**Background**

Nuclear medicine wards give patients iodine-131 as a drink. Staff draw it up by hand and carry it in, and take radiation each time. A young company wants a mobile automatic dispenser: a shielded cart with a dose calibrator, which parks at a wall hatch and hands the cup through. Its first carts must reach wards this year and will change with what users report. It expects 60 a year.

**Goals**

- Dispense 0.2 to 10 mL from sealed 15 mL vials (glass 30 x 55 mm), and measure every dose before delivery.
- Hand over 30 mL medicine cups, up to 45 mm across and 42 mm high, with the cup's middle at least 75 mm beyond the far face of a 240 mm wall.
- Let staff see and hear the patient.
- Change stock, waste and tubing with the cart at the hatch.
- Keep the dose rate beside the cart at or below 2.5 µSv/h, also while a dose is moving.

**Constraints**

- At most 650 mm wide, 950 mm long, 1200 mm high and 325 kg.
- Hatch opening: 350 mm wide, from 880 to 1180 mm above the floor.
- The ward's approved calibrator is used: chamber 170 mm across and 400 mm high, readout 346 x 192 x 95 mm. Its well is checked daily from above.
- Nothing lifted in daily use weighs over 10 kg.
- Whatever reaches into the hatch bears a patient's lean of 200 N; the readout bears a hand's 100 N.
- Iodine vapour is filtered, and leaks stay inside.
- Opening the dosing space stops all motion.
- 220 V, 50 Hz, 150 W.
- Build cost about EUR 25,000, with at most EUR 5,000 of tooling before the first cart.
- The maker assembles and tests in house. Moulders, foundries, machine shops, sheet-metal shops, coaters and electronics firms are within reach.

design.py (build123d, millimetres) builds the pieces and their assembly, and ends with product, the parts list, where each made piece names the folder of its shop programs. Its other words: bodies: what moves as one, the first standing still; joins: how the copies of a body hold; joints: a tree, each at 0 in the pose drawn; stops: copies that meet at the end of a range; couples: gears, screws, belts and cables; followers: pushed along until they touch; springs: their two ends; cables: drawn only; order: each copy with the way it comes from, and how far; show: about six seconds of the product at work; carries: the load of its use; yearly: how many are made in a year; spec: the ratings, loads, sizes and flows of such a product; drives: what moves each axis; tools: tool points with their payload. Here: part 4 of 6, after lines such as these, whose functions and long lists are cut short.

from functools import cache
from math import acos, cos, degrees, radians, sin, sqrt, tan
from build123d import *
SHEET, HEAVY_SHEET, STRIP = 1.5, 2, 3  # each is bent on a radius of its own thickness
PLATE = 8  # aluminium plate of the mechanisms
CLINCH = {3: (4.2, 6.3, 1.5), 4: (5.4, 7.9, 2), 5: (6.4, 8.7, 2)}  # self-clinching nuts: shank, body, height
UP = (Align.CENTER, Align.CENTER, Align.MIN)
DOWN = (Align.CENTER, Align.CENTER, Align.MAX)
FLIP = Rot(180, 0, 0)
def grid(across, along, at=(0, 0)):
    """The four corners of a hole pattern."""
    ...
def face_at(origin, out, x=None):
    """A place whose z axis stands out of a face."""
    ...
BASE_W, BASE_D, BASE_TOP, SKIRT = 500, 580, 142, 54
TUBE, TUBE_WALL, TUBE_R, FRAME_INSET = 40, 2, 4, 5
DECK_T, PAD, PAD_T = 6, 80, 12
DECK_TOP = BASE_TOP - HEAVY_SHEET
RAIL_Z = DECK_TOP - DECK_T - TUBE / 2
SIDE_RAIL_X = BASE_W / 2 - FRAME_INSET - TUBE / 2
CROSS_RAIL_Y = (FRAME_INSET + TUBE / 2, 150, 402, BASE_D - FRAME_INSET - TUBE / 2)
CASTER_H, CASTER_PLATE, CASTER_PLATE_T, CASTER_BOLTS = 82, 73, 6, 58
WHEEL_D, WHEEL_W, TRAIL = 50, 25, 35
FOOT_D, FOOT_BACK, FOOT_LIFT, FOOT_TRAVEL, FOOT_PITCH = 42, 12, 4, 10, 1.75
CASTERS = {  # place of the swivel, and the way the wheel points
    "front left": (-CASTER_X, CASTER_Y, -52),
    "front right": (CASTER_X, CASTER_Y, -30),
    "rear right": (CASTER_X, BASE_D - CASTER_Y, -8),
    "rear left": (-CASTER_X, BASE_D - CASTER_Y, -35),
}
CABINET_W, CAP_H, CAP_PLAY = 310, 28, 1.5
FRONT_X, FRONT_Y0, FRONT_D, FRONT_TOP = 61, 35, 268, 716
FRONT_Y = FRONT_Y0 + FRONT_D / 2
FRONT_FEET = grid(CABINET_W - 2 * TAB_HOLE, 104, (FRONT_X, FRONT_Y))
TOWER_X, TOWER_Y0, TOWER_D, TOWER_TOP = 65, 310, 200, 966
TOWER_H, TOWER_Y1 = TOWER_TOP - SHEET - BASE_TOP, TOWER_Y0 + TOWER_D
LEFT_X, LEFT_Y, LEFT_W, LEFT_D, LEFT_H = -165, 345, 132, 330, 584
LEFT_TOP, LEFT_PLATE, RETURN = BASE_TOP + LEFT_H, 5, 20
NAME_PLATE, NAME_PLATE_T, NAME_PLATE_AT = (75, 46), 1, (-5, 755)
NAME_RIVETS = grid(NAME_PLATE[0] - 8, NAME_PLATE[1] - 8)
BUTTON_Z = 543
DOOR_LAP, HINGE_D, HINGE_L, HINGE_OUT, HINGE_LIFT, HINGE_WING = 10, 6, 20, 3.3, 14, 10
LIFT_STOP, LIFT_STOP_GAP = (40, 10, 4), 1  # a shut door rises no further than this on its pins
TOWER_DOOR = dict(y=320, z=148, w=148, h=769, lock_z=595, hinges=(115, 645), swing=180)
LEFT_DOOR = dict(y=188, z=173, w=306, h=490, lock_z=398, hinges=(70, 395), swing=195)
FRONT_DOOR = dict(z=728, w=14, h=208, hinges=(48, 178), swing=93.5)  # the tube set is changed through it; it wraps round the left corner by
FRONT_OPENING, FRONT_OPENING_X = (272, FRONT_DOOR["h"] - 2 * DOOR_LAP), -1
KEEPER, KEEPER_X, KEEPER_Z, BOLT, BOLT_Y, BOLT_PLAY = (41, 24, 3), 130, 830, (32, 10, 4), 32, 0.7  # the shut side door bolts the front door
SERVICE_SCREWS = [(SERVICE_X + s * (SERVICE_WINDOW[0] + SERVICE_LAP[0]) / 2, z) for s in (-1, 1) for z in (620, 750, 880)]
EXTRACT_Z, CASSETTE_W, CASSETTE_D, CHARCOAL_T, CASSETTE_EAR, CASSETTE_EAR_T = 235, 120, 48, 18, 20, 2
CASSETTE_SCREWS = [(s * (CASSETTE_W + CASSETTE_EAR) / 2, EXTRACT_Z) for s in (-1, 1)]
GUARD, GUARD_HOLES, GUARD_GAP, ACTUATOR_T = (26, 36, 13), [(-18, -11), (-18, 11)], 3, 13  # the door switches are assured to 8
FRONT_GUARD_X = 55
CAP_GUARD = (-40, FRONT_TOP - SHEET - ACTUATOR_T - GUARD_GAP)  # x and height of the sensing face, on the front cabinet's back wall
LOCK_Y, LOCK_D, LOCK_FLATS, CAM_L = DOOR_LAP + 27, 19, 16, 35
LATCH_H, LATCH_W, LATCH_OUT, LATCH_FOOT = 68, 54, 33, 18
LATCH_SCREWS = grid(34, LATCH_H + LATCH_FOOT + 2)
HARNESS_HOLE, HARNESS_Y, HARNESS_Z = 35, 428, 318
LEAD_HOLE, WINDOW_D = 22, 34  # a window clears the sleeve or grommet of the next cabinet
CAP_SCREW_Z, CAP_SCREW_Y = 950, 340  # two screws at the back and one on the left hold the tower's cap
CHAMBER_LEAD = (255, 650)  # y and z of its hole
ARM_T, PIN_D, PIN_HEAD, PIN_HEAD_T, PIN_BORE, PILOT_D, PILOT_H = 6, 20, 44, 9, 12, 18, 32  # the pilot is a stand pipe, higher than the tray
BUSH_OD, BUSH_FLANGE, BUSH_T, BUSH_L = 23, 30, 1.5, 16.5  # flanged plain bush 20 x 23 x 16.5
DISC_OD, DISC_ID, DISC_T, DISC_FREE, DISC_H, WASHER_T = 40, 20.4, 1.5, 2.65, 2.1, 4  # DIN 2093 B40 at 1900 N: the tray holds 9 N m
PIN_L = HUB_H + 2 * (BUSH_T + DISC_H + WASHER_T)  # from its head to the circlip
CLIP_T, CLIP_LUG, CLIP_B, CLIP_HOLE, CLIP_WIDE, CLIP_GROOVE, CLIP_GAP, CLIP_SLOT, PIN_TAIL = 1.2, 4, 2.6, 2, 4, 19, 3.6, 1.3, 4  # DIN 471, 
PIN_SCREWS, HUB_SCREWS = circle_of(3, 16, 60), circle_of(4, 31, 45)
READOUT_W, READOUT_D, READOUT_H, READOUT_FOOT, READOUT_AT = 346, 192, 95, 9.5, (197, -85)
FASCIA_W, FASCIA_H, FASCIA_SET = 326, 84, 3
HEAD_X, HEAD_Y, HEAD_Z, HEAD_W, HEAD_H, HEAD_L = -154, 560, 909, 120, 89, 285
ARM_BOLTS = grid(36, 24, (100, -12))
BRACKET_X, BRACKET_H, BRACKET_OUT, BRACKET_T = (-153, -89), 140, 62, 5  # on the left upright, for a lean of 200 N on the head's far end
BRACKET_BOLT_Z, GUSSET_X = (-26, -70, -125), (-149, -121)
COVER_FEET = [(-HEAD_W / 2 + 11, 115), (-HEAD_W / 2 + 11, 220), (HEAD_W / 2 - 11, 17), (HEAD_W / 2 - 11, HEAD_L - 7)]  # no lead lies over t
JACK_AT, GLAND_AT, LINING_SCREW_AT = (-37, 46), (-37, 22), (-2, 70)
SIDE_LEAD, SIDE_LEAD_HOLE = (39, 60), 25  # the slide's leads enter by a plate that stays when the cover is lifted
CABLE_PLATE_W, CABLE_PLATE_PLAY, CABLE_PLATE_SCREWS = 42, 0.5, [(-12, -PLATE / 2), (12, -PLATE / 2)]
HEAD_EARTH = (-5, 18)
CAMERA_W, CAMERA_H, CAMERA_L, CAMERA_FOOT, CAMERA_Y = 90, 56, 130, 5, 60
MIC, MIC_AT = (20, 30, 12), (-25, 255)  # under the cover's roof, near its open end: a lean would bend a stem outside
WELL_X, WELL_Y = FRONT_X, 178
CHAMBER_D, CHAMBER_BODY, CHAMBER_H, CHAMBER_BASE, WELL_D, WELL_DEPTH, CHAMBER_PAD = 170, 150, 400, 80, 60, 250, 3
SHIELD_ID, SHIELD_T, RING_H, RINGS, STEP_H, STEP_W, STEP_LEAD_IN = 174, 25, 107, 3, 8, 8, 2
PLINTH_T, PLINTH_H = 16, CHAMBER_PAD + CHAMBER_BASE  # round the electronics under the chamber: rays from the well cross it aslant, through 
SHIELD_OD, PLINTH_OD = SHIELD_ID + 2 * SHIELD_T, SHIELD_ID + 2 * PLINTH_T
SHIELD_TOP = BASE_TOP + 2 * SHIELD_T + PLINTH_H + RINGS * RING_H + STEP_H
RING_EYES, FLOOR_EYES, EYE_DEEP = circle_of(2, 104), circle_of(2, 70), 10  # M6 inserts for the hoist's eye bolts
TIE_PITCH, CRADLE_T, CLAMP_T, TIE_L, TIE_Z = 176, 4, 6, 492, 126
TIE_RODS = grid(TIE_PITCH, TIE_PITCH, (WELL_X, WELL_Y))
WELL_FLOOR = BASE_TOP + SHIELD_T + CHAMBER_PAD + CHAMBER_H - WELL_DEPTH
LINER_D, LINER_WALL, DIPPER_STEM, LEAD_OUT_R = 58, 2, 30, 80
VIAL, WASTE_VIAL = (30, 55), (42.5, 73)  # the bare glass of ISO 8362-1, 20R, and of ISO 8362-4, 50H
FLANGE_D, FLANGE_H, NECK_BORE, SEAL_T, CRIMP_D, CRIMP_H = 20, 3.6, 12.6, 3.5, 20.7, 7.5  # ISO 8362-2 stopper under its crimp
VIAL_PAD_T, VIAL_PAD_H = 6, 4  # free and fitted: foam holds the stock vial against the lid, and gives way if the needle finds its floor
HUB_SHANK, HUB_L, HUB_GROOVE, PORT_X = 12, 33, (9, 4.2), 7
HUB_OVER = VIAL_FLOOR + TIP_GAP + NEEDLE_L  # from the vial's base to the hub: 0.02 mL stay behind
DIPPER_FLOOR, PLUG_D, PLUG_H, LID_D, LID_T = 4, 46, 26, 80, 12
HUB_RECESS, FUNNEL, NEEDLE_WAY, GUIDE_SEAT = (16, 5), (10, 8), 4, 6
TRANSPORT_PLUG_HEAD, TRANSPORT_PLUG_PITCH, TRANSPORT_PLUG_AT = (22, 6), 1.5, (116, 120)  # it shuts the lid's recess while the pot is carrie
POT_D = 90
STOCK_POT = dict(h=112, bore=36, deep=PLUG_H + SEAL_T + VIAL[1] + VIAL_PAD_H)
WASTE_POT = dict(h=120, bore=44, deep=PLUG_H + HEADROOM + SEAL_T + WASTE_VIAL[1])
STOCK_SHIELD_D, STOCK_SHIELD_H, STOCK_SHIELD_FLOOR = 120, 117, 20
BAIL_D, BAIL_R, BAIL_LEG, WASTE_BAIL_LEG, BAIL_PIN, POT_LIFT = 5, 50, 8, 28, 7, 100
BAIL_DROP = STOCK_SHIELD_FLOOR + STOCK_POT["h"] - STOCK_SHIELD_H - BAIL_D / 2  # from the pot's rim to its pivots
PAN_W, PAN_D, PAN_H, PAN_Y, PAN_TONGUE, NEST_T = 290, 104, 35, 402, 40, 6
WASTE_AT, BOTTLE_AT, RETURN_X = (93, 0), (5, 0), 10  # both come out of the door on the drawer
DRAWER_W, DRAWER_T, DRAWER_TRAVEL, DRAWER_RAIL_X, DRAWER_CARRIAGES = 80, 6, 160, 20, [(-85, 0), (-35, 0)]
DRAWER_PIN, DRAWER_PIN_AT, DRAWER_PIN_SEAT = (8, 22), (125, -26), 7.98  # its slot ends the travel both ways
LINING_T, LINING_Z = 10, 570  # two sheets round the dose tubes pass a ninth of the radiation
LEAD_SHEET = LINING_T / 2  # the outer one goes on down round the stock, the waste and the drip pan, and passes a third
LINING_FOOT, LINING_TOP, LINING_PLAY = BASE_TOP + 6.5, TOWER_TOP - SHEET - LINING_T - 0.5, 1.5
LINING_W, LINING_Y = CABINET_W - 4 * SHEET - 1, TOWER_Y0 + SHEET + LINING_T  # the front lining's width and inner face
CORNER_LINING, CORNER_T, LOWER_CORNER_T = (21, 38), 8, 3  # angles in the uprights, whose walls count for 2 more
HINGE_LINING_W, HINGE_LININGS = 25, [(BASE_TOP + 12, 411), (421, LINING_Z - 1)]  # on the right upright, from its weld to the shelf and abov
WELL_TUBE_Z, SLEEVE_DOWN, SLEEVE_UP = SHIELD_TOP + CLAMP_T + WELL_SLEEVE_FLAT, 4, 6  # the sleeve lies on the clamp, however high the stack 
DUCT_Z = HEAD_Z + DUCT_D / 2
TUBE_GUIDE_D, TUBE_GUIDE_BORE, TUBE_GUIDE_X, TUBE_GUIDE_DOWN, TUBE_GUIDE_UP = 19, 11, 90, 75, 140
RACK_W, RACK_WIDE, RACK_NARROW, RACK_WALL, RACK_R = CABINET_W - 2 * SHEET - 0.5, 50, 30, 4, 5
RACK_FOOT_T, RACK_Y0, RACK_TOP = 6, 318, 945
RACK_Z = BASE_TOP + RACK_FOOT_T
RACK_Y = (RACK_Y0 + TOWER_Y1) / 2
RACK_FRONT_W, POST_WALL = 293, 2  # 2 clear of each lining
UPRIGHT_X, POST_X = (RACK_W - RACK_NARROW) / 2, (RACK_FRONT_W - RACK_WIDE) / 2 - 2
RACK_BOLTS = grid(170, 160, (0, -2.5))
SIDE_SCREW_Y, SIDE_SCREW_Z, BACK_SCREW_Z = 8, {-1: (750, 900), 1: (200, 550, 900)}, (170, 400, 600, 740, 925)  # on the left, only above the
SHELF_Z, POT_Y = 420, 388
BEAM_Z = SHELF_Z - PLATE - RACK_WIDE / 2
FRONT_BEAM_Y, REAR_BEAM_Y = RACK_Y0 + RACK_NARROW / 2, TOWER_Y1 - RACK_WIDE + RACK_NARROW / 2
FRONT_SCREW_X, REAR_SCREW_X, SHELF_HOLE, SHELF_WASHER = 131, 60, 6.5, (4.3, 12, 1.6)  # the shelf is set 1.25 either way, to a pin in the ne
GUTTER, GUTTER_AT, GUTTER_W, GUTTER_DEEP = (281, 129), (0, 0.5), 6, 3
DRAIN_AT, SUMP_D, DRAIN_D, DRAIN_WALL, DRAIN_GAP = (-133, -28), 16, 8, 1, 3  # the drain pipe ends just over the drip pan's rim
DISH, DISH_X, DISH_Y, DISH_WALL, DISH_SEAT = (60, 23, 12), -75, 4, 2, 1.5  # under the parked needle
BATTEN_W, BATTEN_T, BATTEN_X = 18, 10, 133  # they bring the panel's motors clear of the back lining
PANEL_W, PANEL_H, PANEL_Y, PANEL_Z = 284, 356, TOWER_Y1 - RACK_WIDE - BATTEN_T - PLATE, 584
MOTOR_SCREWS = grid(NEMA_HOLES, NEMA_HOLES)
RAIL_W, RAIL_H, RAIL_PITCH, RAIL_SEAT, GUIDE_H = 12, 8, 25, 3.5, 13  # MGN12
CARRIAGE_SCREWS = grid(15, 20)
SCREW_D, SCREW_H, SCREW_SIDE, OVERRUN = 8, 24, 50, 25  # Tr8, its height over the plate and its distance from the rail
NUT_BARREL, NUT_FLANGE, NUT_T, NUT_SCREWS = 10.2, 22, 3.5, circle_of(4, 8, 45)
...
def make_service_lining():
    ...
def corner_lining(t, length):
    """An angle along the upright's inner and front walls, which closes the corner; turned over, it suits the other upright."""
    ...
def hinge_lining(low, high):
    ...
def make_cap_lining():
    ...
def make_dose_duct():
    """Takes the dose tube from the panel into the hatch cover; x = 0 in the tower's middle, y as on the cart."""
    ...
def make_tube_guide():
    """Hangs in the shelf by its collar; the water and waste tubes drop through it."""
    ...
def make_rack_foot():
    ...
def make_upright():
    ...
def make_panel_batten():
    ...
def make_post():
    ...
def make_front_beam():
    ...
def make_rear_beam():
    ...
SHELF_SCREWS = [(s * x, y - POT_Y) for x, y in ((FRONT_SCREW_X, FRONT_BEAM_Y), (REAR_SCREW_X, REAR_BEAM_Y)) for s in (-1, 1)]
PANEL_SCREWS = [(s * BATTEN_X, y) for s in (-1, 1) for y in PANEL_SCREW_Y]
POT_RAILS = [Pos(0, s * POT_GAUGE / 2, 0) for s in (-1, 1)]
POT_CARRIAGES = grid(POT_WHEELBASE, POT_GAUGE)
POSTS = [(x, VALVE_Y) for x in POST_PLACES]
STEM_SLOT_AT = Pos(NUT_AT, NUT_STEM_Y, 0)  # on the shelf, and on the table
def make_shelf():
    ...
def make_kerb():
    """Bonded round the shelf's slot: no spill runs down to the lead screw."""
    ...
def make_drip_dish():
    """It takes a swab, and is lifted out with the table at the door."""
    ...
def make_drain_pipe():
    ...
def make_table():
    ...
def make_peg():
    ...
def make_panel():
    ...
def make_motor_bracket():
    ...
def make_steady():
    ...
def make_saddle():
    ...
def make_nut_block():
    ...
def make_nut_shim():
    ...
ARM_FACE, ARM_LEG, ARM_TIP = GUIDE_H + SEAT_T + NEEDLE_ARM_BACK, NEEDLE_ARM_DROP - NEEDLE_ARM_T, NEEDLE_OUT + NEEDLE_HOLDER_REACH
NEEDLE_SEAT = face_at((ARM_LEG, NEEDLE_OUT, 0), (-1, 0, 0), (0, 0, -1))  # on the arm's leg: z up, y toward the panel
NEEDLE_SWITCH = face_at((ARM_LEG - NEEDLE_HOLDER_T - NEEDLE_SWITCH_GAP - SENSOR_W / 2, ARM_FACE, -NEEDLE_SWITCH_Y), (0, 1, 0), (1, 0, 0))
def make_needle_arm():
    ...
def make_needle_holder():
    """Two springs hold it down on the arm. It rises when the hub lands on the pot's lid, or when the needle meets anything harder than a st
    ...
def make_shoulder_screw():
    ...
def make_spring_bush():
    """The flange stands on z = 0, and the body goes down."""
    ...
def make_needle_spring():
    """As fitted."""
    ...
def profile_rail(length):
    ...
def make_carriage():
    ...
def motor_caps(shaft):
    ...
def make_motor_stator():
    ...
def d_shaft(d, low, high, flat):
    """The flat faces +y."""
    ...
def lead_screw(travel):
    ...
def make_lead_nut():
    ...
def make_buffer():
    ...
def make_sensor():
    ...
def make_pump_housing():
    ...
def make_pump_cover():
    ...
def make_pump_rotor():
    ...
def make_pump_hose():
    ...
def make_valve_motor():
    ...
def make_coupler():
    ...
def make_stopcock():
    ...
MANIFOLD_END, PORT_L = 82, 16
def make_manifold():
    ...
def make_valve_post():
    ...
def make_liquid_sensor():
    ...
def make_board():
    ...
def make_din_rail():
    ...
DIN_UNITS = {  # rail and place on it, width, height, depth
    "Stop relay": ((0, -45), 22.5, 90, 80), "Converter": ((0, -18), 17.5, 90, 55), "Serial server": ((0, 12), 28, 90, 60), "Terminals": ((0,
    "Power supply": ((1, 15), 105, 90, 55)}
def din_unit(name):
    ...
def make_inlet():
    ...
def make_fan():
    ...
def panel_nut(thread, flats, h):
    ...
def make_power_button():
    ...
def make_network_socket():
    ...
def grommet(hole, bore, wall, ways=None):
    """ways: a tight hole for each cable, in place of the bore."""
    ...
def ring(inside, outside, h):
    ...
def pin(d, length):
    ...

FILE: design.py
@cache
def screw(standard, d, length):
    """The shank points to -z from the face that bears on the work."""
    r, key = d / 2, {3: 2.5, 4: 3, 5: 4}.get(d, 5)
    tip = [(0, -length), (0.8 * r, -length), (r, 0.1 * d - length), (r, 0)]
    with BuildPart() as part:
        if standard == "ISO4762":
            head = 0.75 * d + 0.5
            turned(*tip, (head, 0), (head, 0.9 * d), (head - 0.1 * d, d), (0, d))
            hexagon(key, 0.45 * d, d, Mode.SUBTRACT)
        elif standard == "ISO7380":
            turned(*tip, (0.95 * d, 0), (0.95 * d, 0.1 * d), (0.75 * d, 0.36 * d), (0.42 * d, 0.55 * d), (0, 0.55 * d))
            hexagon({3: 2, 4: 2.5, 5: 3}.get(d, 4), 0.2 * d, d, Mode.SUBTRACT)
        elif standard == "ISO4017":
            turned(*tip, (0, 0))
            hexagon(10, 0, 4)
        elif standard == "ISO4026":
            turned(*tip, (0, 0))
            hexagon(d / 2, -d / 2, 0, Mode.SUBTRACT)
        else:  # a knurled thumb screw
            turned(*tip, (2 * d, 0), (2 * d, 3), (2 * d - 0.5, 3.5), (0, 3.5))
    return part.part


@cache
def nut(d):
    flats, h = {3: (5.5, 2.4), 4: (7, 3.2), 5: (8, 4.7), 6: (10, 5.2)}[d]  # ISO 4032
    with BuildPart() as part:
        hexagon(flats, 0, h)
        holes([(0, 0)], d)
    return part.part


@cache
def clinch_nut(d):
    shank, body, h = CLINCH[d]
    with BuildPart() as part:
        turned((d / 2, -0.9), (shank / 2, -0.9), (shank / 2, 0), (body / 2, 0), (body / 2, h), (d / 2, h))
    return part.part


def make_tie_rod():
    with BuildPart() as rod:
        Cylinder(3, TIE_L, align=DOWN)
    return rod.part


def make_rivet():
    grip = NAME_PLATE_T + HEAVY_SHEET
    with BuildPart() as rivet:
        turned((0, 1.2), (1.1, 0.9), (1.75, 0), (1, 0), (1, -grip), (1.75, -grip), (1.1, -grip - 0.9), (0, -grip - 1.2))
    return rivet.part


def make_bush():
    with BuildPart() as bush:
        turned((PIN_D / 2 + 0.02, BUSH_T), (BUSH_FLANGE / 2, BUSH_T), (BUSH_FLANGE / 2, 0), (BUSH_OD / 2, 0), (BUSH_OD / 2, BUSH_T - BUSH_L), (PIN_D / 2 + 0.02, BUSH_T - BUSH_L))
    return bush.part


def make_pivot_washer():
    with BuildPart() as washer:
        Cylinder(18, WASHER_T, align=UP)
        holes([(0, 0)], PIN_D + 0.3)
    return washer.part


def make_disc_spring():
    """As fitted: pressed from DISC_FREE down to DISC_H."""
    with BuildPart() as disc:
        turned((DISC_OD / 2, 0), (DISC_OD / 2, DISC_T), (DISC_ID / 2, DISC_H), (DISC_ID / 2, DISC_H - DISC_T))
    return disc.part


def make_circlip():
    inner, across = CLIP_GROOVE / 2, CLIP_GAP / 2 + CLIP_WIDE / 2
    with BuildPart() as clip:
        with BuildSketch() as flat:
            with Locations((0, 0.2 * CLIP_B)):
                Circle(inner + 0.8 * CLIP_B)
            with Locations((-across, -0.6 * inner), (across, -0.6 * inner)):
                Rectangle(CLIP_WIDE, inner + CLIP_LUG, align=(Align.CENTER, Align.MAX))
            Circle(inner + CLIP_LUG, mode=Mode.INTERSECT)
            Circle(inner, mode=Mode.SUBTRACT)
            Rectangle(CLIP_GAP, inner + 2 * CLIP_LUG, align=(Align.CENTER, Align.MAX), mode=Mode.SUBTRACT)
            fillet(flat.vertices(), 0.15 * CLIP_B)
            down = sqrt((inner + CLIP_LUG - CLIP_HOLE) ** 2 - across ** 2)
            with Locations((-across, -down), (across, -down)):
                Circle(CLIP_HOLE / 2, mode=Mode.SUBTRACT)  # for the pliers
        extrude(amount=CLIP_T)
    return clip.part


# ================================================================ places of the copies
def spots(frame, points, z=0):
    return [frame * Pos(x, y, z) for x, y in points]


def each(frames, points, z=0, turn=Location()):
    return [at * turn for frame in frames for at in spots(frame, points, z)]


WORLD = Location()
SWIVELS = [Location((x, y, 0), (0, 0, heading)) for x, y, heading in CASTERS.values()]
CASTER_TOPS = [Pos(x, y, CASTER_H) for x, y, _ in CASTERS.values()]
WHEELS = [at * Location((TRAIL, 0, WHEEL_D / 2), (90, 0, 0)) for at in SWIVELS]
FEET = [at * Pos(-FOOT_BACK, 0, FOOT_LIFT) for at in SWIVELS]
RACK = Pos(TOWER_X, RACK_Y, RACK_Z)
TOWER_FRONT = TOWER * HEAD_FRONT
TOWER_BACK = face_at((TOWER_X, TOWER_Y1 + SHEET, 0), (0, 1, 0), (-1, 0, 0))
EXTRACT = TOWER_BACK * Pos(0, EXTRACT_Z, -SHEET - LEAD_SHEET)
TOWER_INSIDE = {name: face_at(at, out, (-out[1], out[0], 0)) for name, at, out in (  # the faces that the linings are bonded to
    ("front", (TOWER_X, TOWER_Y0 + SHEET, 0), (0, -1, 0)), ("back", (TOWER_X, TOWER_Y1, 0), (0, 1, 0)), ("side", (TOWER_X - CABINET_W / 2 + SHEET, 0, 0), (-1, 0, 0)),
    ("jamb", (TOWER_X + CABINET_W / 2 - SHEET, 0, 0), (1, 0, 0)), ("door", (TOWER_X + CABINET_W / 2, 0, 0), (1, 0, 0)), ("front door", (TOWER_X, TOWER_Y0, 0), (0, -1, 0)),
    ("hinge", (TOWER_X + UPRIGHT_X + (HINGE_LINING_W - RACK_NARROW) / 2, TOWER_Y1 - RACK_WIDE, 0), (0, 1, 0)))}
CORNERS = [Pos(TOWER_X + s * (UPRIGHT_X - RACK_NARROW / 2 + RACK_WALL + 0.3), TOWER_Y1 - RACK_WIDE + RACK_WALL + 0.3, 0) for s in (-1, 1)]  # inside the uprights
GUARDS = [face_at((TOWER_X + SIDE_GUARD_X, FRONT_BEAM_Y + RACK_NARROW / 2, BEAM_Z), (0, 1, 0), (1, 0, 0)),  # of the side door and the front door
          face_at((TOWER_X + FRONT_GUARD_X, LINING_Y, FRONT_GUARD_Z), (0, 1, 0), (0, 0, 1)),
          face_at((CAP_GUARD[0], FRONT_Y0 + FRONT_D - SHEET, CAP_GUARD[1]), (0, -1, 0), (0, 0, 1))]  # and of the front cap
CAP_NUTS = spots(TOWER_BACK, CAP_SCREWS_BACK) + [face_at((TOWER_X - CABINET_W / 2, CAP_SCREW_Y, CAP_SCREW_Z), (-1, 0, 0))]  # their bodies fill the cap's play
LIFT_STOPS = [at * Pos(side * door["w"] / 2, door["h"] - DOOR_LAP - LIFT_STOP_GAP - LIFT_STOP[1] / 2, 0) for at, door, side in ((TOWER_DOOR_AT, TOWER_DOOR, -1), (LEFT_DOOR_AT, LEFT_DOOR, 1))]
LIFT_STOPS += [TOWER_INSIDE["front door"] * FRONT_OPENING_AT * Pos(0, (FRONT_OPENING[1] - LIFT_STOP[1]) / 2 - LIFT_STOP_GAP, 0)]
LIFT, CUP = PANEL * LIFT_SLIDE, HEAD * CUP_SLIDE
DRIVES = [SHELF * POT_DRIVE, LIFT * BESIDE, CUP * BESIDE]  # pot slide, needle lift, cup pusher
TRAVELS = [POT_TRAVEL, LIFT_TRAVEL, CUP_TRAVEL]
AXES = [at * ON_SCREW for at in DRIVES]
SLIDE_MOTORS = [at * Pos(0, 0, -OVERRUN) for at in AXES]
BRACKETS = [at * Pos(0, 0, PLATE) for at in SLIDE_MOTORS]
STEADIES = [at * Pos(0, 0, travel + OVERRUN) for at, travel in zip(AXES, TRAVELS)]
LEAD_NUTS = [at * Pos(0, 0, -SADDLE_L / 2) for at in AXES]
RAILS = [SHELF * at for at in POT_RAILS] + [LIFT * Pos(LIFT_TRAVEL / 2, 0, 0), CUP * Pos((CUP_TRAVEL - CUP_WHEELBASE) / 2, 0, 0), DRAWER * Pos(DRAWER_RAIL_X, 0, 0)]
RAIL_LENGTHS = [POT_RAIL_L, POT_RAIL_L, LIFT_TRAVEL + 2 * OVERRUN, CUP_TRAVEL + 2 * OVERRUN + CUP_WHEELBASE, POT_RAIL_L]
HEADS = [PANEL * at for at in PUMPS]
PUMP_MOTORS = [at * Location((0, 0, -PLATE), (0, 0, 90)) for at in HEADS]
ROLLER_SEATS = each(HEADS, ROLLERS, ROTOR_Z + ROTOR_T)
VALVE_SEATS = spots(PANEL, VALVES)
MANIFOLD = PANEL * Pos(0, VALVE_Y, MANIFOLD_Z)
CHECK_VALVE, RELIEF_VALVE = (MANIFOLD * face_at((VALVES[n][0], PORT_L, 0), (0, 1, 0), (0, 0, 1)) for n in (3, 1))
CONDUIT_GLAND = PANEL * Pos(0, DUCT_Z - PANEL_Z, 0)
NEEDLE_ARM = LIFT * Rot(90, 0, 0)
FLOAT = NEEDLE_ARM * NEEDLE_SEAT
SPRING_SEATS = spots(FLOAT, FLOAT_PINS, NEEDLE_HOLDER_T + SPRING_FLANGE[1])
SENSORS = [SHELF * at for at in POT_SENSORS] + [LIFT * at for at in LIFT_SENSORS] + [CUP * at for at in CUP_SENSORS] + [NEEDLE_ARM * NEEDLE_SWITCH]
INDEXES = [PANEL * at for at in INDEX_SENSORS]
TONGUE = CUP * Pos(0, 0, GUIDE_H + SEAT_T + TONGUE_T)
CUP_SEAT = TONGUE * Pos(CUP_AHEAD, 0, CUP_TRAY_T - CUP_SEAT_DEEP)
NOZZLE_BRACKET = CUP * Pos(CUP_AHEAD, 0, 0)
POTS = [TABLE * Pos(0, 0, STOCK_SHIELD_FLOOR), PAN * Pos(*WASTE_AT, SHEET)]
POT_TOPS = [at * Pos(0, 0, pot["h"]) for at, pot in zip(POTS, (STOCK_POT, WASTE_POT))]
BAIL_HANG = degrees(acos((POT_D + BAIL_D) / 2 / (BAIL_R + WASTE_BAIL_LEG)))  # let go, a bail leans on its pot
BAILS = [at * Pos(0, 0, -BAIL_DROP) * Rot(hang, 0, 0) for at, hang in zip(POT_TOPS, (0, BAIL_HANG))]
DIPPER = WELL * Pos(0, 0, WELL_FLOOR + 2 * LINER_WALL)
STOCK_FLOOR = POT_TOPS[0] * Pos(0, 0, -STOCK_POT["deep"])
VIALS = [STOCK_FLOOR * Pos(0, 0, VIAL_PAD_H), DIPPER * Pos(0, 0, DIPPER_STEM + DIPPER_FLOOR)]  # stock and calibrator
WASTE = POT_TOPS[1] * Pos(0, 0, -WASTE_POT["deep"])
LIFT_NEEDLE = FLOAT * Pos(0, 0, NEEDLE_HOLDER_T - HUB_L)
NEEDLES = [LIFT_NEEDLE, VIALS[1] * Pos(0, 0, HUB_OVER), POT_TOPS[1] * Pos(0, 0, LID_T - HUB_RECESS[1])]  # stock, calibrator and waste
FILTERS = [at * Pos(PORT_X, 0, HUB_L + 12) for at in NEEDLES[:2]] + [NEEDLES[2] * WASTE_PORTS[1], CHECK_VALVE * Pos(0, 0, CHECK_VALVE_L)]
LATCH = TOWER_DOOR_AT * Pos(*TOWER_LOCK_AT, HEAVY_SHEET)
LOCK_LINING_AT = LATCH * Pos(0, 0, -HEAVY_SHEET - LINING_T)
LATCH_LOWER, LATCH_UPPER = LATCH_SCREWS[::2], LATCH_SCREWS[1::2]
TOWER_LOCK = LATCH * Location((0, 0, LATCH_OUT), (0, 0, 180))
LEFT_LOCK = LEFT_DOOR_AT * Pos(*LEFT_LOCK_AT, HEAVY_SHEET)
KEY = TOWER_LOCK * Pos(0, 0, 2.5)
KEY_RING = face_at(KEY.position + Vector(27, -12, 0), (1, 0, 0))
KEYS = [KEY, Pos(KEY_RING.position - Vector(0, 0, 12 + 27))]
TOWER_HINGES = [Pos((TOWER_DOOR_AT * Pos(0, z, HINGE_OUT)).position) for z in TOWER_DOOR["hinges"]]
LEFT_HINGES = [Pos((at * Pos(0, z, HINGE_OUT)).position) * Rot(0, 0, 180) for at, door in ((LEFT_DOOR_AT, LEFT_DOOR), (FRONT_DOOR_AT, FRONT_DOOR)) for z in door["hinges"]]
NAME_PLATE_ON = TOWER_FRONT * Pos(*NAME_PLATE_AT, HEAVY_SHEET + NAME_PLATE_T)
PIN = TRAY * Pos(0, 0, -ARM_T - PIN_HEAD_T)
DISCS = PIN * Pos(0, 0, WASHER_T + DISC_H - PIN_L)
BOARD = ELECTRICS * Pos(*BOARD_AT, BOARD_STAND - HEAVY_SHEET)
BACK, TOP = LEFT * LEFT_BACK, LEFT * Pos(0, 0, LEFT_H)
BUTTON = LEFT * LEFT_FRONT * Pos(0, BUTTON_Z, 0)
STOP_BUTTON = TOP * Pos(*STOP_BUTTON_AT, 0)
MICROPHONE = HEAD * Pos(*MIC_AT, HEAD_H - SHEET)
CAMERA = HEAD * Pos(0, CAMERA_Y, HEAD_H)
CABLE_PLATE = HEAD * HEAD_LEFT * Pos(0, 0, HEAVY_SHEET)
LINING_SCREW = HEAD * HEAD_FRONT * Pos(*LINING_SCREW_AT, 0)
READOUT_BACK = READOUT * face_at((0, READOUT_D / 2 - FASCIA_SET, 0), (0, 1, 0), (-1, 0, 0))
BRACKET = Pos(TOWER_X, TOWER_Y1 + SHEET, HEAD_Z - PLATE)
PLATE_NUTS = each([ELECTRICS], [*DIN_SCREWS, *EARTH_STUDS.values()], -HEAVY_SHEET, FLIP)
EARTHS = spots(ELECTRICS, EARTH_STUDS.values()) + [LEFT * Pos(*FLOOR_EARTH, LEFT_PLATE), HEAD * Pos(*HEAD_EARTH, 0)]
DOOR_TAG = LEFT_DOOR_AT * Pos(*DOOR_EARTH, 0) * FLIP
CAM_SEATS = [at * Pos(0, 0, -grip - 2.2) * FLIP for at, grip in ((TOWER_LOCK, TOWER_GRIP), (LEFT_LOCK, LEFT_GRIP))]
SCREWS = {  # standard, thread, length, seats; those in casters, slides, pumps, couplers, locks and the pivot go in with thread lock
    "Caster bolt": ("ISO4017", 6, 12, each(CASTER_TOPS, grid(CASTER_BOLTS, CASTER_BOLTS), -CASTER_PLATE_T, FLIP)),
    "Front foot screw": ("ISO4762", 5, 12, each([WORLD], FRONT_FEET, DECK_TOP - DECK_T, FLIP)),
    "Left foot screw": ("ISO4762", 5, 14, each([WORLD], left_feet(), DECK_TOP - DECK_T, FLIP)),
    "Rack bolt": ("ISO4762", 6, 16, spots(RACK, RACK_BOLTS)),
    "Shelf screw": ("ISO4762", 4, 16, spots(SHELF, SHELF_SCREWS, SHELF_WASHER[2])),
    "Panel screw": ("ISO4762", 4, 16, spots(PANEL, PANEL_SCREWS)),
    "Rail screw": ("ISO4762", 3, 8, [at for rail, length in zip(RAILS, RAIL_LENGTHS) for at in spots(rail, rail_holes(length), RAIL_SEAT)]),

    "Table screw": ("ISO4762", 3, 8, each(spots(TABLE, POT_CARRIAGES), CARRIAGE_SCREWS, -3)),
    "Drawer screw": ("ISO4762", 3, 6, each(spots(PAN, DRAWER_CARRIAGES), CARRIAGE_SCREWS, -3)),
    "Nut block screw": ("ISO4762", 4, 12, spots(TABLE * STEM_SLOT_AT, NUT_BLOCK_SCREWS, -4)),
    "Peg screw": ("ISO4762", 5, 40, spots(TABLE, PEGS, PEG_H - 7)),
    "End screw": ("ISO4762", 4, 16, [at for drive, travel in zip(DRIVES, TRAVELS) for at in each([drive], end_screws(travel), -PLATE, FLIP)]),
    "Slide motor screw": ("ISO4762", 3, 12, each(BRACKETS, MOTOR_SCREWS)),
    "Nut screw": ("ISO4762", 3, 25, each(AXES, NUT_SCREWS, SADDLE_L / 2)),
    "Needle arm screw": ("ISO4762", 3, 12, spots(LIFT, CARRIAGE_SCREWS, ARM_FACE - ARM_SCREW_SUNK)),
    "Needle screw": ("thumb", 4, 25, [FLOAT * face_at((0, -HUB_GROOVE[0] / 2 - 25, NEEDLE_HOLDER_T / 2), (0, -1, 0))]),
    "Tongue screw": ("ISO4762", 3, 12, each(spots(TONGUE, TONGUE_CARRIAGES), CARRIAGE_SCREWS, -3)),
    "Socket screw": ("ISO7380", 3, 16, spots(TONGUE, CUP_SOCKET_SCREWS, CUP_TRAY_T)),
    "Sensor screw": ("ISO4762", 3, 12, each(SENSORS + INDEXES, [(-SENSOR_SCREW, 0)], SENSOR_W / 2)),
    "Cup sensor screw": ("ISO4762", 3, 10, [NOZZLE_BRACKET * CUP_SENSOR * Pos(-SENSOR_SCREW, 0, SENSOR_W / 2)]),
    "Nozzle bracket screw": ("ISO4762", 3, 8, spots(CUP, NOZZLE_FEET, STRIP)),
    "Side switch screw": ("ISO4762", 4, 20, spots(GUARDS[0], GUARD_HOLES, GUARD[2])),
    "Front switch screw": ("ISO7380", 4, 30, each(GUARDS[1:2], GUARD_HOLES, -LINING_T - SHEET, FLIP)),
    "Cap switch screw": ("ISO7380", 4, 20, each(GUARDS[2:], GUARD_HOLES, -SHEET, FLIP)),
    "Pump motor screw": ("ISO4762", 3, 8, each(HEADS, MOTOR_SCREWS, -3.5)),
    "Rotor set screw": ("ISO4026", 3, 16, [at * face_at((-18, 0, ROTOR_Z + ROTOR_T / 2), (-1, 0, 0)) for at in HEADS]),
    "Roller screw": ("ISO4762", 4, 12, [at * Pos(0, 0, SHIM_T + ROLLER[2]) for at in ROLLER_SEATS]),
    "Pump screw": ("thumb", 4, 30, each(HEADS, PUMP_SCREWS, PUMP_T + PUMP_COVER_T)),
    "Valve motor screw": ("ISO4762", 3, 12, each(VALVE_SEATS, VALVE_SCREWS)),
    "Coupler set screw": ("ISO4026", 3, 8, [at * face_at((0, 10.5, COUPLER_Z + COUPLER_SCREW), (0, 1, 0)) for at in VALVE_SEATS]),
    "Post screw": ("ISO4762", 4, 16, each([PANEL], POSTS, -PLATE, FLIP)),
    "Liquid sensor screw": ("ISO4762", 3, 20, spots(PANEL * Pos(*LIQUID_SENSOR_AT, 0), LIQUID_SCREWS, LIQUID_H)),
    "Thumb screw": ("thumb", 4, 10, spots(PANEL, POSTS, MANIFOLD_Z)
                    + each([TOWER_BACK], CASSETTE_SCREWS, -SHEET - LEAD_SHEET - CASSETTE_EAR_T, FLIP)),
    "Side screw": ("ISO7380", 4, 6, [tower_side(side) * Pos(0, z, 0) for side, heights in SIDE_SCREW_Z.items() for z in heights]),
    "Back screw": ("ISO7380", 4, 6, spots(TOWER_BACK, [(x, z) for x in (-UPRIGHT_X, UPRIGHT_X) for z in BACK_SCREW_Z])),
    "Service screw": ("ISO7380", 4, 6, spots(TOWER_BACK, SERVICE_SCREWS, SHEET)),
    "Extract screw": ("ISO7380", 4, 35, each([EXTRACT], FAN_HOLES, -25, FLIP)),
    "Cap screw": ("ISO7380", 3, 5, each(CAP_NUTS, [(0, 0)], CAP_PLAY + SHEET)),
    "Bracket screw": ("ISO4762", 6, 12, spots(TOWER_BACK, [(UPRIGHT_X, HEAD_Z - PLATE + z) for z in BRACKET_BOLT_Z], BRACKET_T)),
    "Arm screw": ("ISO4762", 5, 12, each([HEAD], ARM_BOLTS, -PLATE - BRACKET_T, FLIP)),
    "Cover screw": ("ISO7380", 3, 12, each([HEAD], COVER_FEET, -PLATE, FLIP)),
    "Cable plate screw": ("ISO7380", 3, 8, spots(CABLE_PLATE, CABLE_PLATE_SCREWS)),
    "Lining screw": ("ISO7380", 4, 12, [LINING_SCREW]),
    "Earth stud": ("ISO7380", 4, 8, [DOOR_TAG * Pos(0, 0, -HEAVY_SHEET) * FLIP]),
    "Latch screw": ("ISO7380", 4, 6, spots(LATCH, LATCH_LOWER, HEAVY_SHEET)),
    "Lock lining screw": ("ISO7380", 4, 30, spots(LATCH, LATCH_UPPER, HEAVY_SHEET)),
    "Cam screw": ("ISO7380", 4, 8, [at * Pos(0, 0, CAM_WASHER[2]) for at in CAM_SEATS]),
    "Electrics screw": ("ISO7380", 4, 6, each([ELECTRICS], ELECTRICS_SCREWS, -HEAVY_SHEET, FLIP)),
    "DIN rail screw": ("ISO7380", 4, 5, spots(ELECTRICS, DIN_SCREWS, 1)),
    "Earth screw": ("ISO4762", 4, 5, each(EARTHS, [(0, 0)], TAG[2])),
    "Board screw": ("ISO7380", 3, 6, spots(BOARD, BOARD_HOLES, BOARD_T)),
    "Inlet screw": ("ISO7380", 3, 8, spots(BACK, [(-20, INLET_Z), (20, INLET_Z)], 3)),
    "Fan screw": ("ISO7380", 4, 30, spots(BACK * Pos(0, FAN_Z, 0), FAN_HOLES)),
    "Hub screw": ("ISO4762", 5, 16, each([PIVOT], HUB_SCREWS, -LEFT_PLATE, FLIP)),
    "Tray screw": ("ISO7380", 5, 16, spots(TRAY, PIN_SCREWS, SHEET)),
}
GROMMETS = {  # hole, bore, wall, seats
    "Tower grommet": (HARNESS_HOLE, 28, SHEET, [face_at((TOWER_X - CABINET_W / 2, HARNESS_Y, HARNESS_Z), (-1, 0, 0))]),
    "Harness grommet": (HARNESS_HOLE, 28, HEAVY_SHEET, [ELECTRICS * Pos(LEFT_Y - HARNESS_Y, HARNESS_Z - BASE_TOP, 0)]),
    "Chamber grommet": (LEAD_HOLE, 16, HEAVY_SHEET, [ELECTRICS * Pos(LEFT_Y - CHAMBER_LEAD[0], CHAMBER_LEAD[1] - BASE_TOP, 0)]),
    "Back grommet": (HATCH_LEAD_HOLE, 0, SHEET, [BACK * Pos(25, HATCH_LEAD_Z, 0)]),
    "Head grommet": (SIDE_LEAD_HOLE, 0, HEAVY_SHEET, [CABLE_PLATE * Pos(0, SIDE_LEAD[1], 0)]),
}
WAYS = {"Back grommet": BACK_WAYS, "Head grommet": HEAD_WAYS}


def placed(places, piece):
    return [at * piece for at in places]


def on_rail(name):
    rail, along = DIN_UNITS[name][0]
    return ELECTRICS * Pos(*DIN_RAILS[rail], 0) * Pos(along, 0, 0)


def corner_linings(t, low, high):
    return [at * Pos(0, 0, (low + high) / 2) * turn * corner_lining(t, high - low) for at, turn in zip(CORNERS, (Rot(0, 180, 0), Location()))]


def screws(name):
    *size, seats = SCREWS[name]
    return placed(seats, screw(*size))


def grommets(name):
    *size, seats = GROMMETS[name]
    return placed(seats, grommet(*size, WAYS.get(name)))


if __name__ == "__main__":
    assembly = Compound(children=[
        *placed([Location((s * SIDE_RAIL_X, BASE_D - FRAME_INSET, RAIL_Z), (90, 0, 0)) for s in (-1, 1)], make_side_rail()),  # Side rail
        *placed([face_at((TUBE / 2 - SIDE_RAIL_X, y, RAIL_Z), (1, 0, 0), (0, -1, 0)) for y in CROSS_RAIL_Y], make_cross_rail()),  # Cross rail
        Pos(0, BASE_D / 2, DECK_TOP) * make_deck(),  # Deck-1
        *placed([at * Pos(0, 0, PAD_T) for at in CASTER_TOPS], make_caster_pad()),  # Caster pad
        Pos(0, BASE_D / 2, BASE_TOP) * FLIP * make_base_cover(),  # Base cover-1
        *placed(CASTER_TOPS, make_caster_plate()),  # Caster plate
        *placed(SWIVELS, make_caster_body()),  # Caster body
        *placed(SWIVELS, make_caster_pawl()),  # Caster pawl
        *placed(WHEELS, make_caster_wheel()),  # Caster wheel
        *placed(FEET, make_caster_foot()),  # Caster foot
        *placed(FEET, make_caster_thumbwheel()),  # Caster thumbwheel
        Pos(FRONT_X, FRONT_Y, BASE_TOP) * make_front_shell(),  # Front shell-1
        Location((FRONT_X, FRONT_Y, BASE_TOP), (0, 0, 180)) * make_front_back(),  # Front back-1
        Pos(FRONT_X, FRONT_Y, FRONT_TOP) * FLIP * make_front_cap(),  # Front cap-1
        *placed(spots(WORLD, FRONT_FEET, BASE_TOP + SHEET), clinch_nut(5)),  # Foot nut
        WELL * Pos(0, 0, BASE_TOP) * make_shield_cradle(),  # Shield cradle-1
        WELL * Pos(0, 0, SHIELD_TOP) * make_shield_clamp(),  # Shield clamp-1
        *placed(spots(WORLD, TIE_RODS, TIE_Z + TIE_L), make_tie_rod()),  # Tie rod
        *placed(spots(WORLD, TIE_RODS, BASE_TOP + CRADLE_T) + spots(WORLD, TIE_RODS, SHIELD_TOP + CLAMP_T) + each([WORLD], TIE_RODS, DECK_TOP - DECK_T, FLIP), nut(6)),  # Tie nut
        WELL * Pos(0, 0, BASE_TOP) * make_lead_floor(),  # Lead floor-1
        WELL * Pos(0, 0, BASE_TOP + SHIELD_T) * lead_ring(PLINTH_OD, PLINTH_H),  # Lead plinth-1
        *placed([WELL * Pos(0, 0, BASE_TOP + SHIELD_T + PLINTH_H + k * RING_H) for k in range(RINGS)], lead_ring(SHIELD_OD, RING_H, RING_EYES)),  # Lead ring
        WELL * Pos(0, 0, SHIELD_TOP - SHIELD_T - STEP_H) * make_lead_roof(),  # Lead roof-1
        WELL * Pos(0, 0, SHIELD_TOP) * make_well_cap(),  # Well cap-1
        WELL * Pos(0, 0, BASE_TOP + SHIELD_T) * make_chamber_pad(),  # Chamber pad-1
        WELL * Pos(0, 0, BASE_TOP + SHIELD_T + CHAMBER_PAD) * make_chamber_base(),  # Chamber base-1
        WELL * Pos(0, 0, BASE_TOP + SHIELD_T + CHAMBER_PAD + 4) * make_electrometer(),  # Electrometer-1
        WELL * Pos(0, 0, BASE_TOP + SHIELD_T + CHAMBER_PAD + CHAMBER_BASE) * make_chamber(),  # Chamber-1
        WELL * Pos(0, 0, SHIELD_TOP) * make_well_liner(),  # Well liner-1
        DIPPER * make_dipper(),  # Dipper-1
        VIALS[1] * Pos(0, 0, VIAL[1] + SEAL_T - GUIDE_SEAT) * make_needle_guide(),  # Needle guide-1
        face_at((WELL_X, LINING_Y, WELL_TUBE_Z), (0, -1, 0), (1, 0, 0)) * make_well_sleeve(),  # Well sleeve-1
        TABLE * make_stock_shield(),  # Stock shield-1
        POTS[0] * lead_pot(**STOCK_POT),  # Stock pot-1
        BAILS[0] * make_bail(BAIL_LEG),  # Stock bail-1
        POTS[1] * lead_pot(**WASTE_POT),  # Waste pot-1
        BAILS[1] * make_bail(WASTE_BAIL_LEG),  # Waste bail-1
        *placed(POT_TOPS, make_pot_lid()),  # Pot lid
        PANEL * Pos(*TRANSPORT_PLUG_AT, 0) * make_transport_plug(),  # Transport plug-1
        STOCK_FLOOR * make_vial_sleeve(),  # Vial sleeve-1
        STOCK_FLOOR * make_vial_pad(),  # Vial pad-1
        *placed(VIALS, vial(*VIAL, pointed=True)),  # Vial
        *placed([at * Pos(0, 0, VIAL[1]) for at in VIALS], make_vial_seal()),  # Vial seal
        WASTE * vial(*WASTE_VIAL, pointed=False),  # Waste vial-1
        WASTE * Pos(0, 0, WASTE_VIAL[1]) * make_vial_seal(),  # Waste seal-1
        *placed(NEEDLES[:2], make_twin_needle()),  # Twin needle
        NEEDLES[2] * make_waste_needle(),  # Waste needle-1
        *placed(FILTERS, make_vent_filter()),  # Vent filter
        CHECK_VALVE * make_check_valve(),  # Check valve-1
        RELIEF_VALVE * make_relief_valve(),  # Relief valve-1
        PAN * make_drawer(),  # Drawer-1
        DRAWER * Pos(*DRAWER_PIN_AT, -RACK_FOOT_T) * pin(*DRAWER_PIN),  # Drawer pin-1
        PAN * make_drip_pan(),  # Drip pan-1
        *placed([PAN * face_at((s * (PAN_W / 2 - SHEET), 0, 0), (s, 0, 0), (0, s, 0)) for s in (-1, 1)], make_pan_end()),  # Pan end
        PAN * Pos(0, 0, SHEET + NEST_T) * make_pot_nest(),  # Pot nest-1
        PAN * Pos(*BOTTLE_AT, SHEET) * make_bottle(),  # Diluent bottle-1
        RACK * make_rack_foot(),  # Rack foot-1
        *placed([Pos(TOWER_X + s * UPRIGHT_X, TOWER_Y1 - RACK_WIDE / 2, RACK_Z) for s in (-1, 1)], make_upright()),  # Upright
        *placed([Pos(TOWER_X + s * POST_X, FRONT_BEAM_Y, RACK_Z) for s in (-1, 1)], make_post()),  # Post
        *placed(spots(PANEL, [(-BATTEN_X, 0), (BATTEN_X, 0)], -PLATE), make_panel_batten()),  # Panel batten
        Pos(TOWER_X - RACK_FRONT_W / 2, FRONT_BEAM_Y, BEAM_Z) * Location(Plane.YZ) * make_front_beam(),  # Front beam-1
        Pos(TOWER_X - RACK_W / 2 + RACK_NARROW, REAR_BEAM_Y, BEAM_Z) * Location(Plane.YZ) * make_rear_beam(),  # Rear beam-1
        SHELF * make_shelf(),  # Shelf-1
        SHELF * STEM_SLOT_AT * Pos(0, 0, KERB_T) * make_kerb(),  # Kerb-1
        SHELF * Pos(DISH_X, DISH_Y, DISH[2] - DISH_SEAT) * make_drip_dish(),  # Drip dish-1
        SHELF * Pos(*DRAIN_AT, -GUTTER_DEEP) * make_drain_pipe(),  # Drain pipe-1
        *placed(spots(SHELF, SHELF_SCREWS), ring(*SHELF_WASHER)),  # Shelf washer
        SHELF * Pos(TUBE_GUIDE_X, REAR_BEAM_Y - POT_Y, 0) * make_tube_guide(),  # Tube guide-1
        TABLE * make_table(),  # Table-1
        *placed(spots(TABLE, PEGS), make_peg()),  # Peg
        PANEL * make_panel(),  # Panel-1
        *placed(RAILS[:2], profile_rail(RAIL_LENGTHS[0])),  # Pot rail
        RAILS[2] * profile_rail(RAIL_LENGTHS[2]),  # Lift rail-1
        RAILS[3] * profile_rail(RAIL_LENGTHS[3]),  # Cup rail-1
        RAILS[4] * profile_rail(RAIL_LENGTHS[4]),  # Drawer rail-1
        *placed(spots(TABLE, POT_CARRIAGES, -PLATE - GUIDE_H) + [LIFT] + spots(CUP, TONGUE_CARRIAGES) + spots(DRAWER, DRAWER_CARRIAGES), make_carriage()),  # Carriage
        *placed(BRACKETS, make_motor_bracket()),  # Motor bracket
        *placed(STEADIES, make_steady()),  # Steady
        *placed([at * Pos(0, 0, -STEADY_BEARING[2]) for at in STEADIES], ring(11, *STEADY_BEARING[1:])),  # Steady outer ring
        *placed([at * Pos(0, 0, -STEADY_BEARING[2]) for at in STEADIES], ring(SCREW_D, 10.6, STEADY_BEARING[2])),  # Steady inner ring
        *placed(each(BRACKETS, [(BUFFER_X, 0)]) + each(STEADIES, [(BUFFER_X, 0)], -PLATE, FLIP), make_buffer()),  # Buffer
        SLIDE_MOTORS[0] * motor_caps(SCREW_D),  # Pot motor-1
        SLIDE_MOTORS[0] * make_motor_stator(),  # Pot stator-1

        SLIDE_MOTORS[0] * lead_screw(POT_TRAVEL),  # Pot screw-1
        LEAD_NUTS[0] * make_lead_nut(),  # Pot nut-1
        SLIDE_MOTORS[2] * motor_caps(SCREW_D),  # Slide motor-1
        SLIDE_MOTORS[2] * make_motor_stator(),  # Slide stator-1
        SLIDE_MOTORS[2] * lead_screw(CUP_TRAVEL),  # Slide screw-1
        LEAD_NUTS[2] * make_lead_nut(),  # Slide nut-1
        SLIDE_MOTORS[1] * motor_caps(SCREW_D),  # Lift motor-1
        SLIDE_MOTORS[1] * make_motor_stator(),  # Lift stator-1
        SLIDE_MOTORS[1] * lead_screw(LIFT_TRAVEL),  # Lift screw-1
        LEAD_NUTS[1] * make_lead_nut(),  # Lift nut-1
        AXES[0] * make_nut_block(),  # Nut block-1
        TABLE * STEM_SLOT_AT * Pos(0, 0, -PLATE) * make_nut_shim(),  # Nut shim-1
        *placed(AXES[1:], make_saddle()),  # Saddle
        NEEDLE_ARM * make_needle_arm(),  # Needle arm-1
        NEEDLE_ARM * make_needle_holder(),  # Needle holder-1
        *placed(spots(FLOAT, FLOAT_PINS), make_shoulder_screw()),  # Shoulder screw
        *placed([at * FLIP for at in SPRING_SEATS] + [at * Pos(0, 0, SPRING_H) for at in SPRING_SEATS], make_spring_bush()),  # Spring bush
        *placed(SPRING_SEATS, make_needle_spring()),  # Needle spring
        *placed(SENSORS[:-1], make_sensor()),  # Proximity switch
        SENSORS[-1] * make_sensor(),  # Needle switch-1
        *placed(GUARDS, make_guard_switch()),  # Door switch
        *placed([at * Pos(GUARD_GAP, 0, out) for at, out in zip(GUARDS, (3, -SHEET, 3))], make_actuator()),  # Door actuator
        *placed(INDEXES, make_sensor()),  # Index switch
        *placed(PUMP_MOTORS, motor_caps(5)),  # Pump motor
        *placed(PUMP_MOTORS, make_motor_stator()),  # Pump stator
        *placed(PUMP_MOTORS, d_shaft(5, -6.8, 24, 15)),  # Pump shaft
        *placed([at * Pos(0, 0, ROTOR_Z) for at in HEADS], make_pump_rotor()),  # Pump rotor
        *placed(ROLLER_SEATS, ring(ROLLER[0], 6.8, SHIM_T)),  # Roller shim
        *placed([at * Pos(0, 0, SHIM_T) for at in ROLLER_SEATS], ring(ROLLER[0], 6.9, ROLLER[2])),  # Roller inner ring
        *placed([at * Pos(0, 0, SHIM_T) for at in ROLLER_SEATS], ring(7.4, *ROLLER[1:])),  # Roller outer ring
        *placed([at * Pos(0, 0, PUMP_T) for at in HEADS], make_pump_housing()),  # Pump housing
        *placed(each(HEADS, PUMP_DOWELS, -PLATE), pin(5, 16)),  # Pump dowel
        *placed([at * Pos(0, 0, HOSE_Z) for at in HEADS], make_pump_hose()),  # Pump hose
        *placed([at * Pos(0, 0, PUMP_T + PUMP_COVER_T) for at in HEADS], make_pump_cover()),  # Pump cover
        *placed([at * Pos(0, 0, -PLATE) for at in VALVE_SEATS], make_valve_motor()),  # Valve motor
        *placed([at * Pos(0, 0, -PLATE) for at in VALVE_SEATS], d_shaft(6, -6.8, 21, 12)),  # Valve shaft
        *placed([at * Pos(0, 0, COUPLER_Z) for at in VALVE_SEATS], make_coupler()),  # Coupler
        *placed([at * face_at((0, 2.5 - COUPLER_D / 2, COUPLER_Z + COUPLER_SCREW), (0, -1, 0)) for at in VALVE_SEATS], pin(4, 2)),  # Index magnet
        *placed(spots(PANEL, POSTS), make_valve_post()),  # Valve post
        MANIFOLD * make_manifold(),  # Manifold-1
        *placed(spots(PANEL, VALVES, MANIFOLD_Z), make_stopcock()),  # Stopcock
        PANEL * Pos(*LIQUID_SENSOR_AT, 0) * make_liquid_sensor(),  # Liquid sensor-1
        TOWER * make_tower_shell(),  # Tower shell-1
        TOWER_BACK * make_tower_back(),  # Tower back-1
        TOWER_BACK * Pos(0, 0, SHEET) * make_service_cover(),  # Service cover-1
        EXTRACT * make_fan(),  # Extract fan-1
        EXTRACT * make_cassette(),  # Charcoal cassette-1
        Pos(TOWER_X, TOWER_Y0 + (TOWER_D + SHEET) / 2, TOWER_TOP) * FLIP * make_tower_cap(),  # Tower cap-1
        *placed(CAP_NUTS, clinch_nut(3)),  # Cap nut
        TOWER_INSIDE["front"] * make_front_lining(),  # Front lining-1
        TOWER_INSIDE["side"] * make_side_lining(),  # Side lining-1
        TOWER_INSIDE["jamb"] * make_jamb_lining(),  # Jamb lining-1
        TOWER_INSIDE["door"] * make_door_lining(),  # Door lining-1
        TOWER_INSIDE["back"] * make_back_lining(),  # Back lining-1
        TOWER_INSIDE["front door"] * make_front_door_lining(),  # Front door lining-1
        LOCK_LINING_AT * make_lock_lining(),  # Lock lining-1
        TOWER_BACK * make_service_lining(),  # Service lining-1
        *corner_linings(LOWER_CORNER_T, RACK_Z, LINING_Z),  # Lower corner lining
        *corner_linings(CORNER_T, LINING_Z, LINING_TOP),  # Corner lining
        TOWER_INSIDE["hinge"] * hinge_lining(*HINGE_LININGS[0]),  # Lower hinge lining-1
        TOWER_INSIDE["hinge"] * hinge_lining(*HINGE_LININGS[1]),  # Hinge lining-1
        Pos(TOWER_X, TOWER_Y0 + TOWER_D / 2, TOWER_TOP - SHEET) * make_cap_lining(),  # Cap lining-1
        Pos(TOWER_X, 0, DUCT_Z) * make_dose_duct(),  # Dose duct-1
        TOWER * make_front_door(),  # Front door-1
        face_at((TOWER_X + KEEPER_X + KEEPER[2] / 2, TOWER_Y0, KEEPER_Z), (1, 0, 0), (0, 1, 0)) * make_door_keeper(),  # Door keeper-1
        face_at((TOWER_X + CABINET_W / 2, TOWER_Y0 + BOLT_Y, KEEPER_Z), (0, 1, 0), (-1, 0, 0)) * make_door_bolt(),  # Door bolt-1
        NAME_PLATE_ON * make_name_plate(),  # Name plate-1
        *placed(spots(NAME_PLATE_ON, NAME_RIVETS), make_rivet()),  # Rivet
        TOWER_DOOR_AT * Pos(0, 0, HEAVY_SHEET) * make_tower_door(),  # Tower door-1
        *placed(LIFT_STOPS, make_lift_stop()),  # Lift stop
        *placed(TOWER_HINGES, hinge_socket(1)),  # Right hinge pin
        *placed(TOWER_HINGES, hinge_knuckle(1)),  # Right hinge knuckle
        LATCH * make_latch_bracket(),  # Latch bracket-1
        TOWER_LOCK * lock_barrel(TOWER_GRIP),  # Lock barrel-1
        TOWER_LOCK * lock_plug(TOWER_GRIP, knob=False),  # Lock plug-1
        TOWER_LOCK * Pos(0, 0, -TOWER_GRIP - 0.2) * lock_cam(0),  # Lock cam-1
        *placed([at * Pos(0, 0, -HEAVY_SHEET) for at in (TOWER_LOCK, LEFT_LOCK)] + [BUTTON * Pos(0, 0, -SHEET)], panel_nut(LOCK_D, 22, 3)),  # Barrel nut
        *placed(KEYS, make_key()),  # Key
        *placed(KEYS, make_key_bow()),  # Key bow
        KEY_RING * make_key_ring(),  # Key ring-1
        LEFT * make_left_shell(),  # Left shell-1
        TOP * make_left_top(),  # Left top-1
        LEFT * Pos(0, 0, LEFT_PLATE) * make_left_floor(),  # Left floor-1
        LEFT_DOOR_AT * Pos(0, 0, HEAVY_SHEET) * make_left_door(),  # Left door-1
        *placed(LEFT_HINGES, hinge_socket(-1)),  # Left hinge pin
        *placed(LEFT_HINGES, hinge_knuckle(-1)),  # Left hinge knuckle
        LEFT_LOCK * lock_barrel(LEFT_GRIP),  # Latch barrel-1
        LEFT_LOCK * lock_plug(LEFT_GRIP, knob=True),  # Latch knob-1
        LEFT_LOCK * Pos(0, 0, -LEFT_GRIP - 0.2) * lock_cam(LEFT_GRIP - DOOR_GRIP),  # Latch cam-1
        *placed(each([LATCH], LATCH_SCREWS, -HEAVY_SHEET, FLIP) + spots(ELECTRICS, ELECTRICS_SCREWS, SHEET) + PLATE_NUTS, clinch_nut(4)),  # Clinch nut
        *placed(each([TOWER_BACK], SERVICE_SCREWS, -SHEET, FLIP) + spots(TOWER_BACK, CASSETTE_SCREWS), clinch_nut(4)),  # Back nut
        ELECTRICS * make_electrics_plate(),  # Electrics plate-1
        *placed(spots(ELECTRICS * Pos(*BOARD_AT, 0), BOARD_HOLES, -HEAVY_SHEET), ring(3, CLINCH[3][0], BOARD_STAND)),  # Standoff
        BOARD * make_board(),  # Controller board-1
        *placed(spots(ELECTRICS, DIN_RAILS), make_din_rail()),  # DIN rail
        on_rail("Power supply") * din_unit("Power supply"),  # Power supply-1
        on_rail("Stop relay") * din_unit("Stop relay"),  # Stop relay-1
        on_rail("Converter") * din_unit("Converter"),  # Converter-1
        on_rail("Serial server") * din_unit("Serial server"),  # Serial server-1
        on_rail("Terminals") * din_unit("Terminals"),  # Terminals-1
        *placed([*EARTHS, DOOR_TAG], ring(*TAG)),  # Earth tag
        DOOR_TAG * Pos(0, 0, TAG[2]) * nut(4),  # Earth nut-1
        BACK * Pos(0, INLET_Z, 0) * make_inlet(),  # Mains inlet-1
        *placed(each([BACK], [(-20, INLET_Z), (20, INLET_Z)], -SHEET, FLIP), nut(3)),  # Inlet nut
        BACK * Pos(0, FAN_Z, -SHEET) * make_fan(),  # Fan-1
        *placed(each([BACK * Pos(0, FAN_Z, 0)], FAN_HOLES, -SHEET - 25, FLIP) + spots(TOWER_BACK * Pos(0, EXTRACT_Z, 0), FAN_HOLES), nut(4)),  # Fan nut
        BACK * Pos(0, NETWORK_Z, 0) * make_network_socket(),  # Network socket-1
        BUTTON * make_power_button(),  # Power button-1
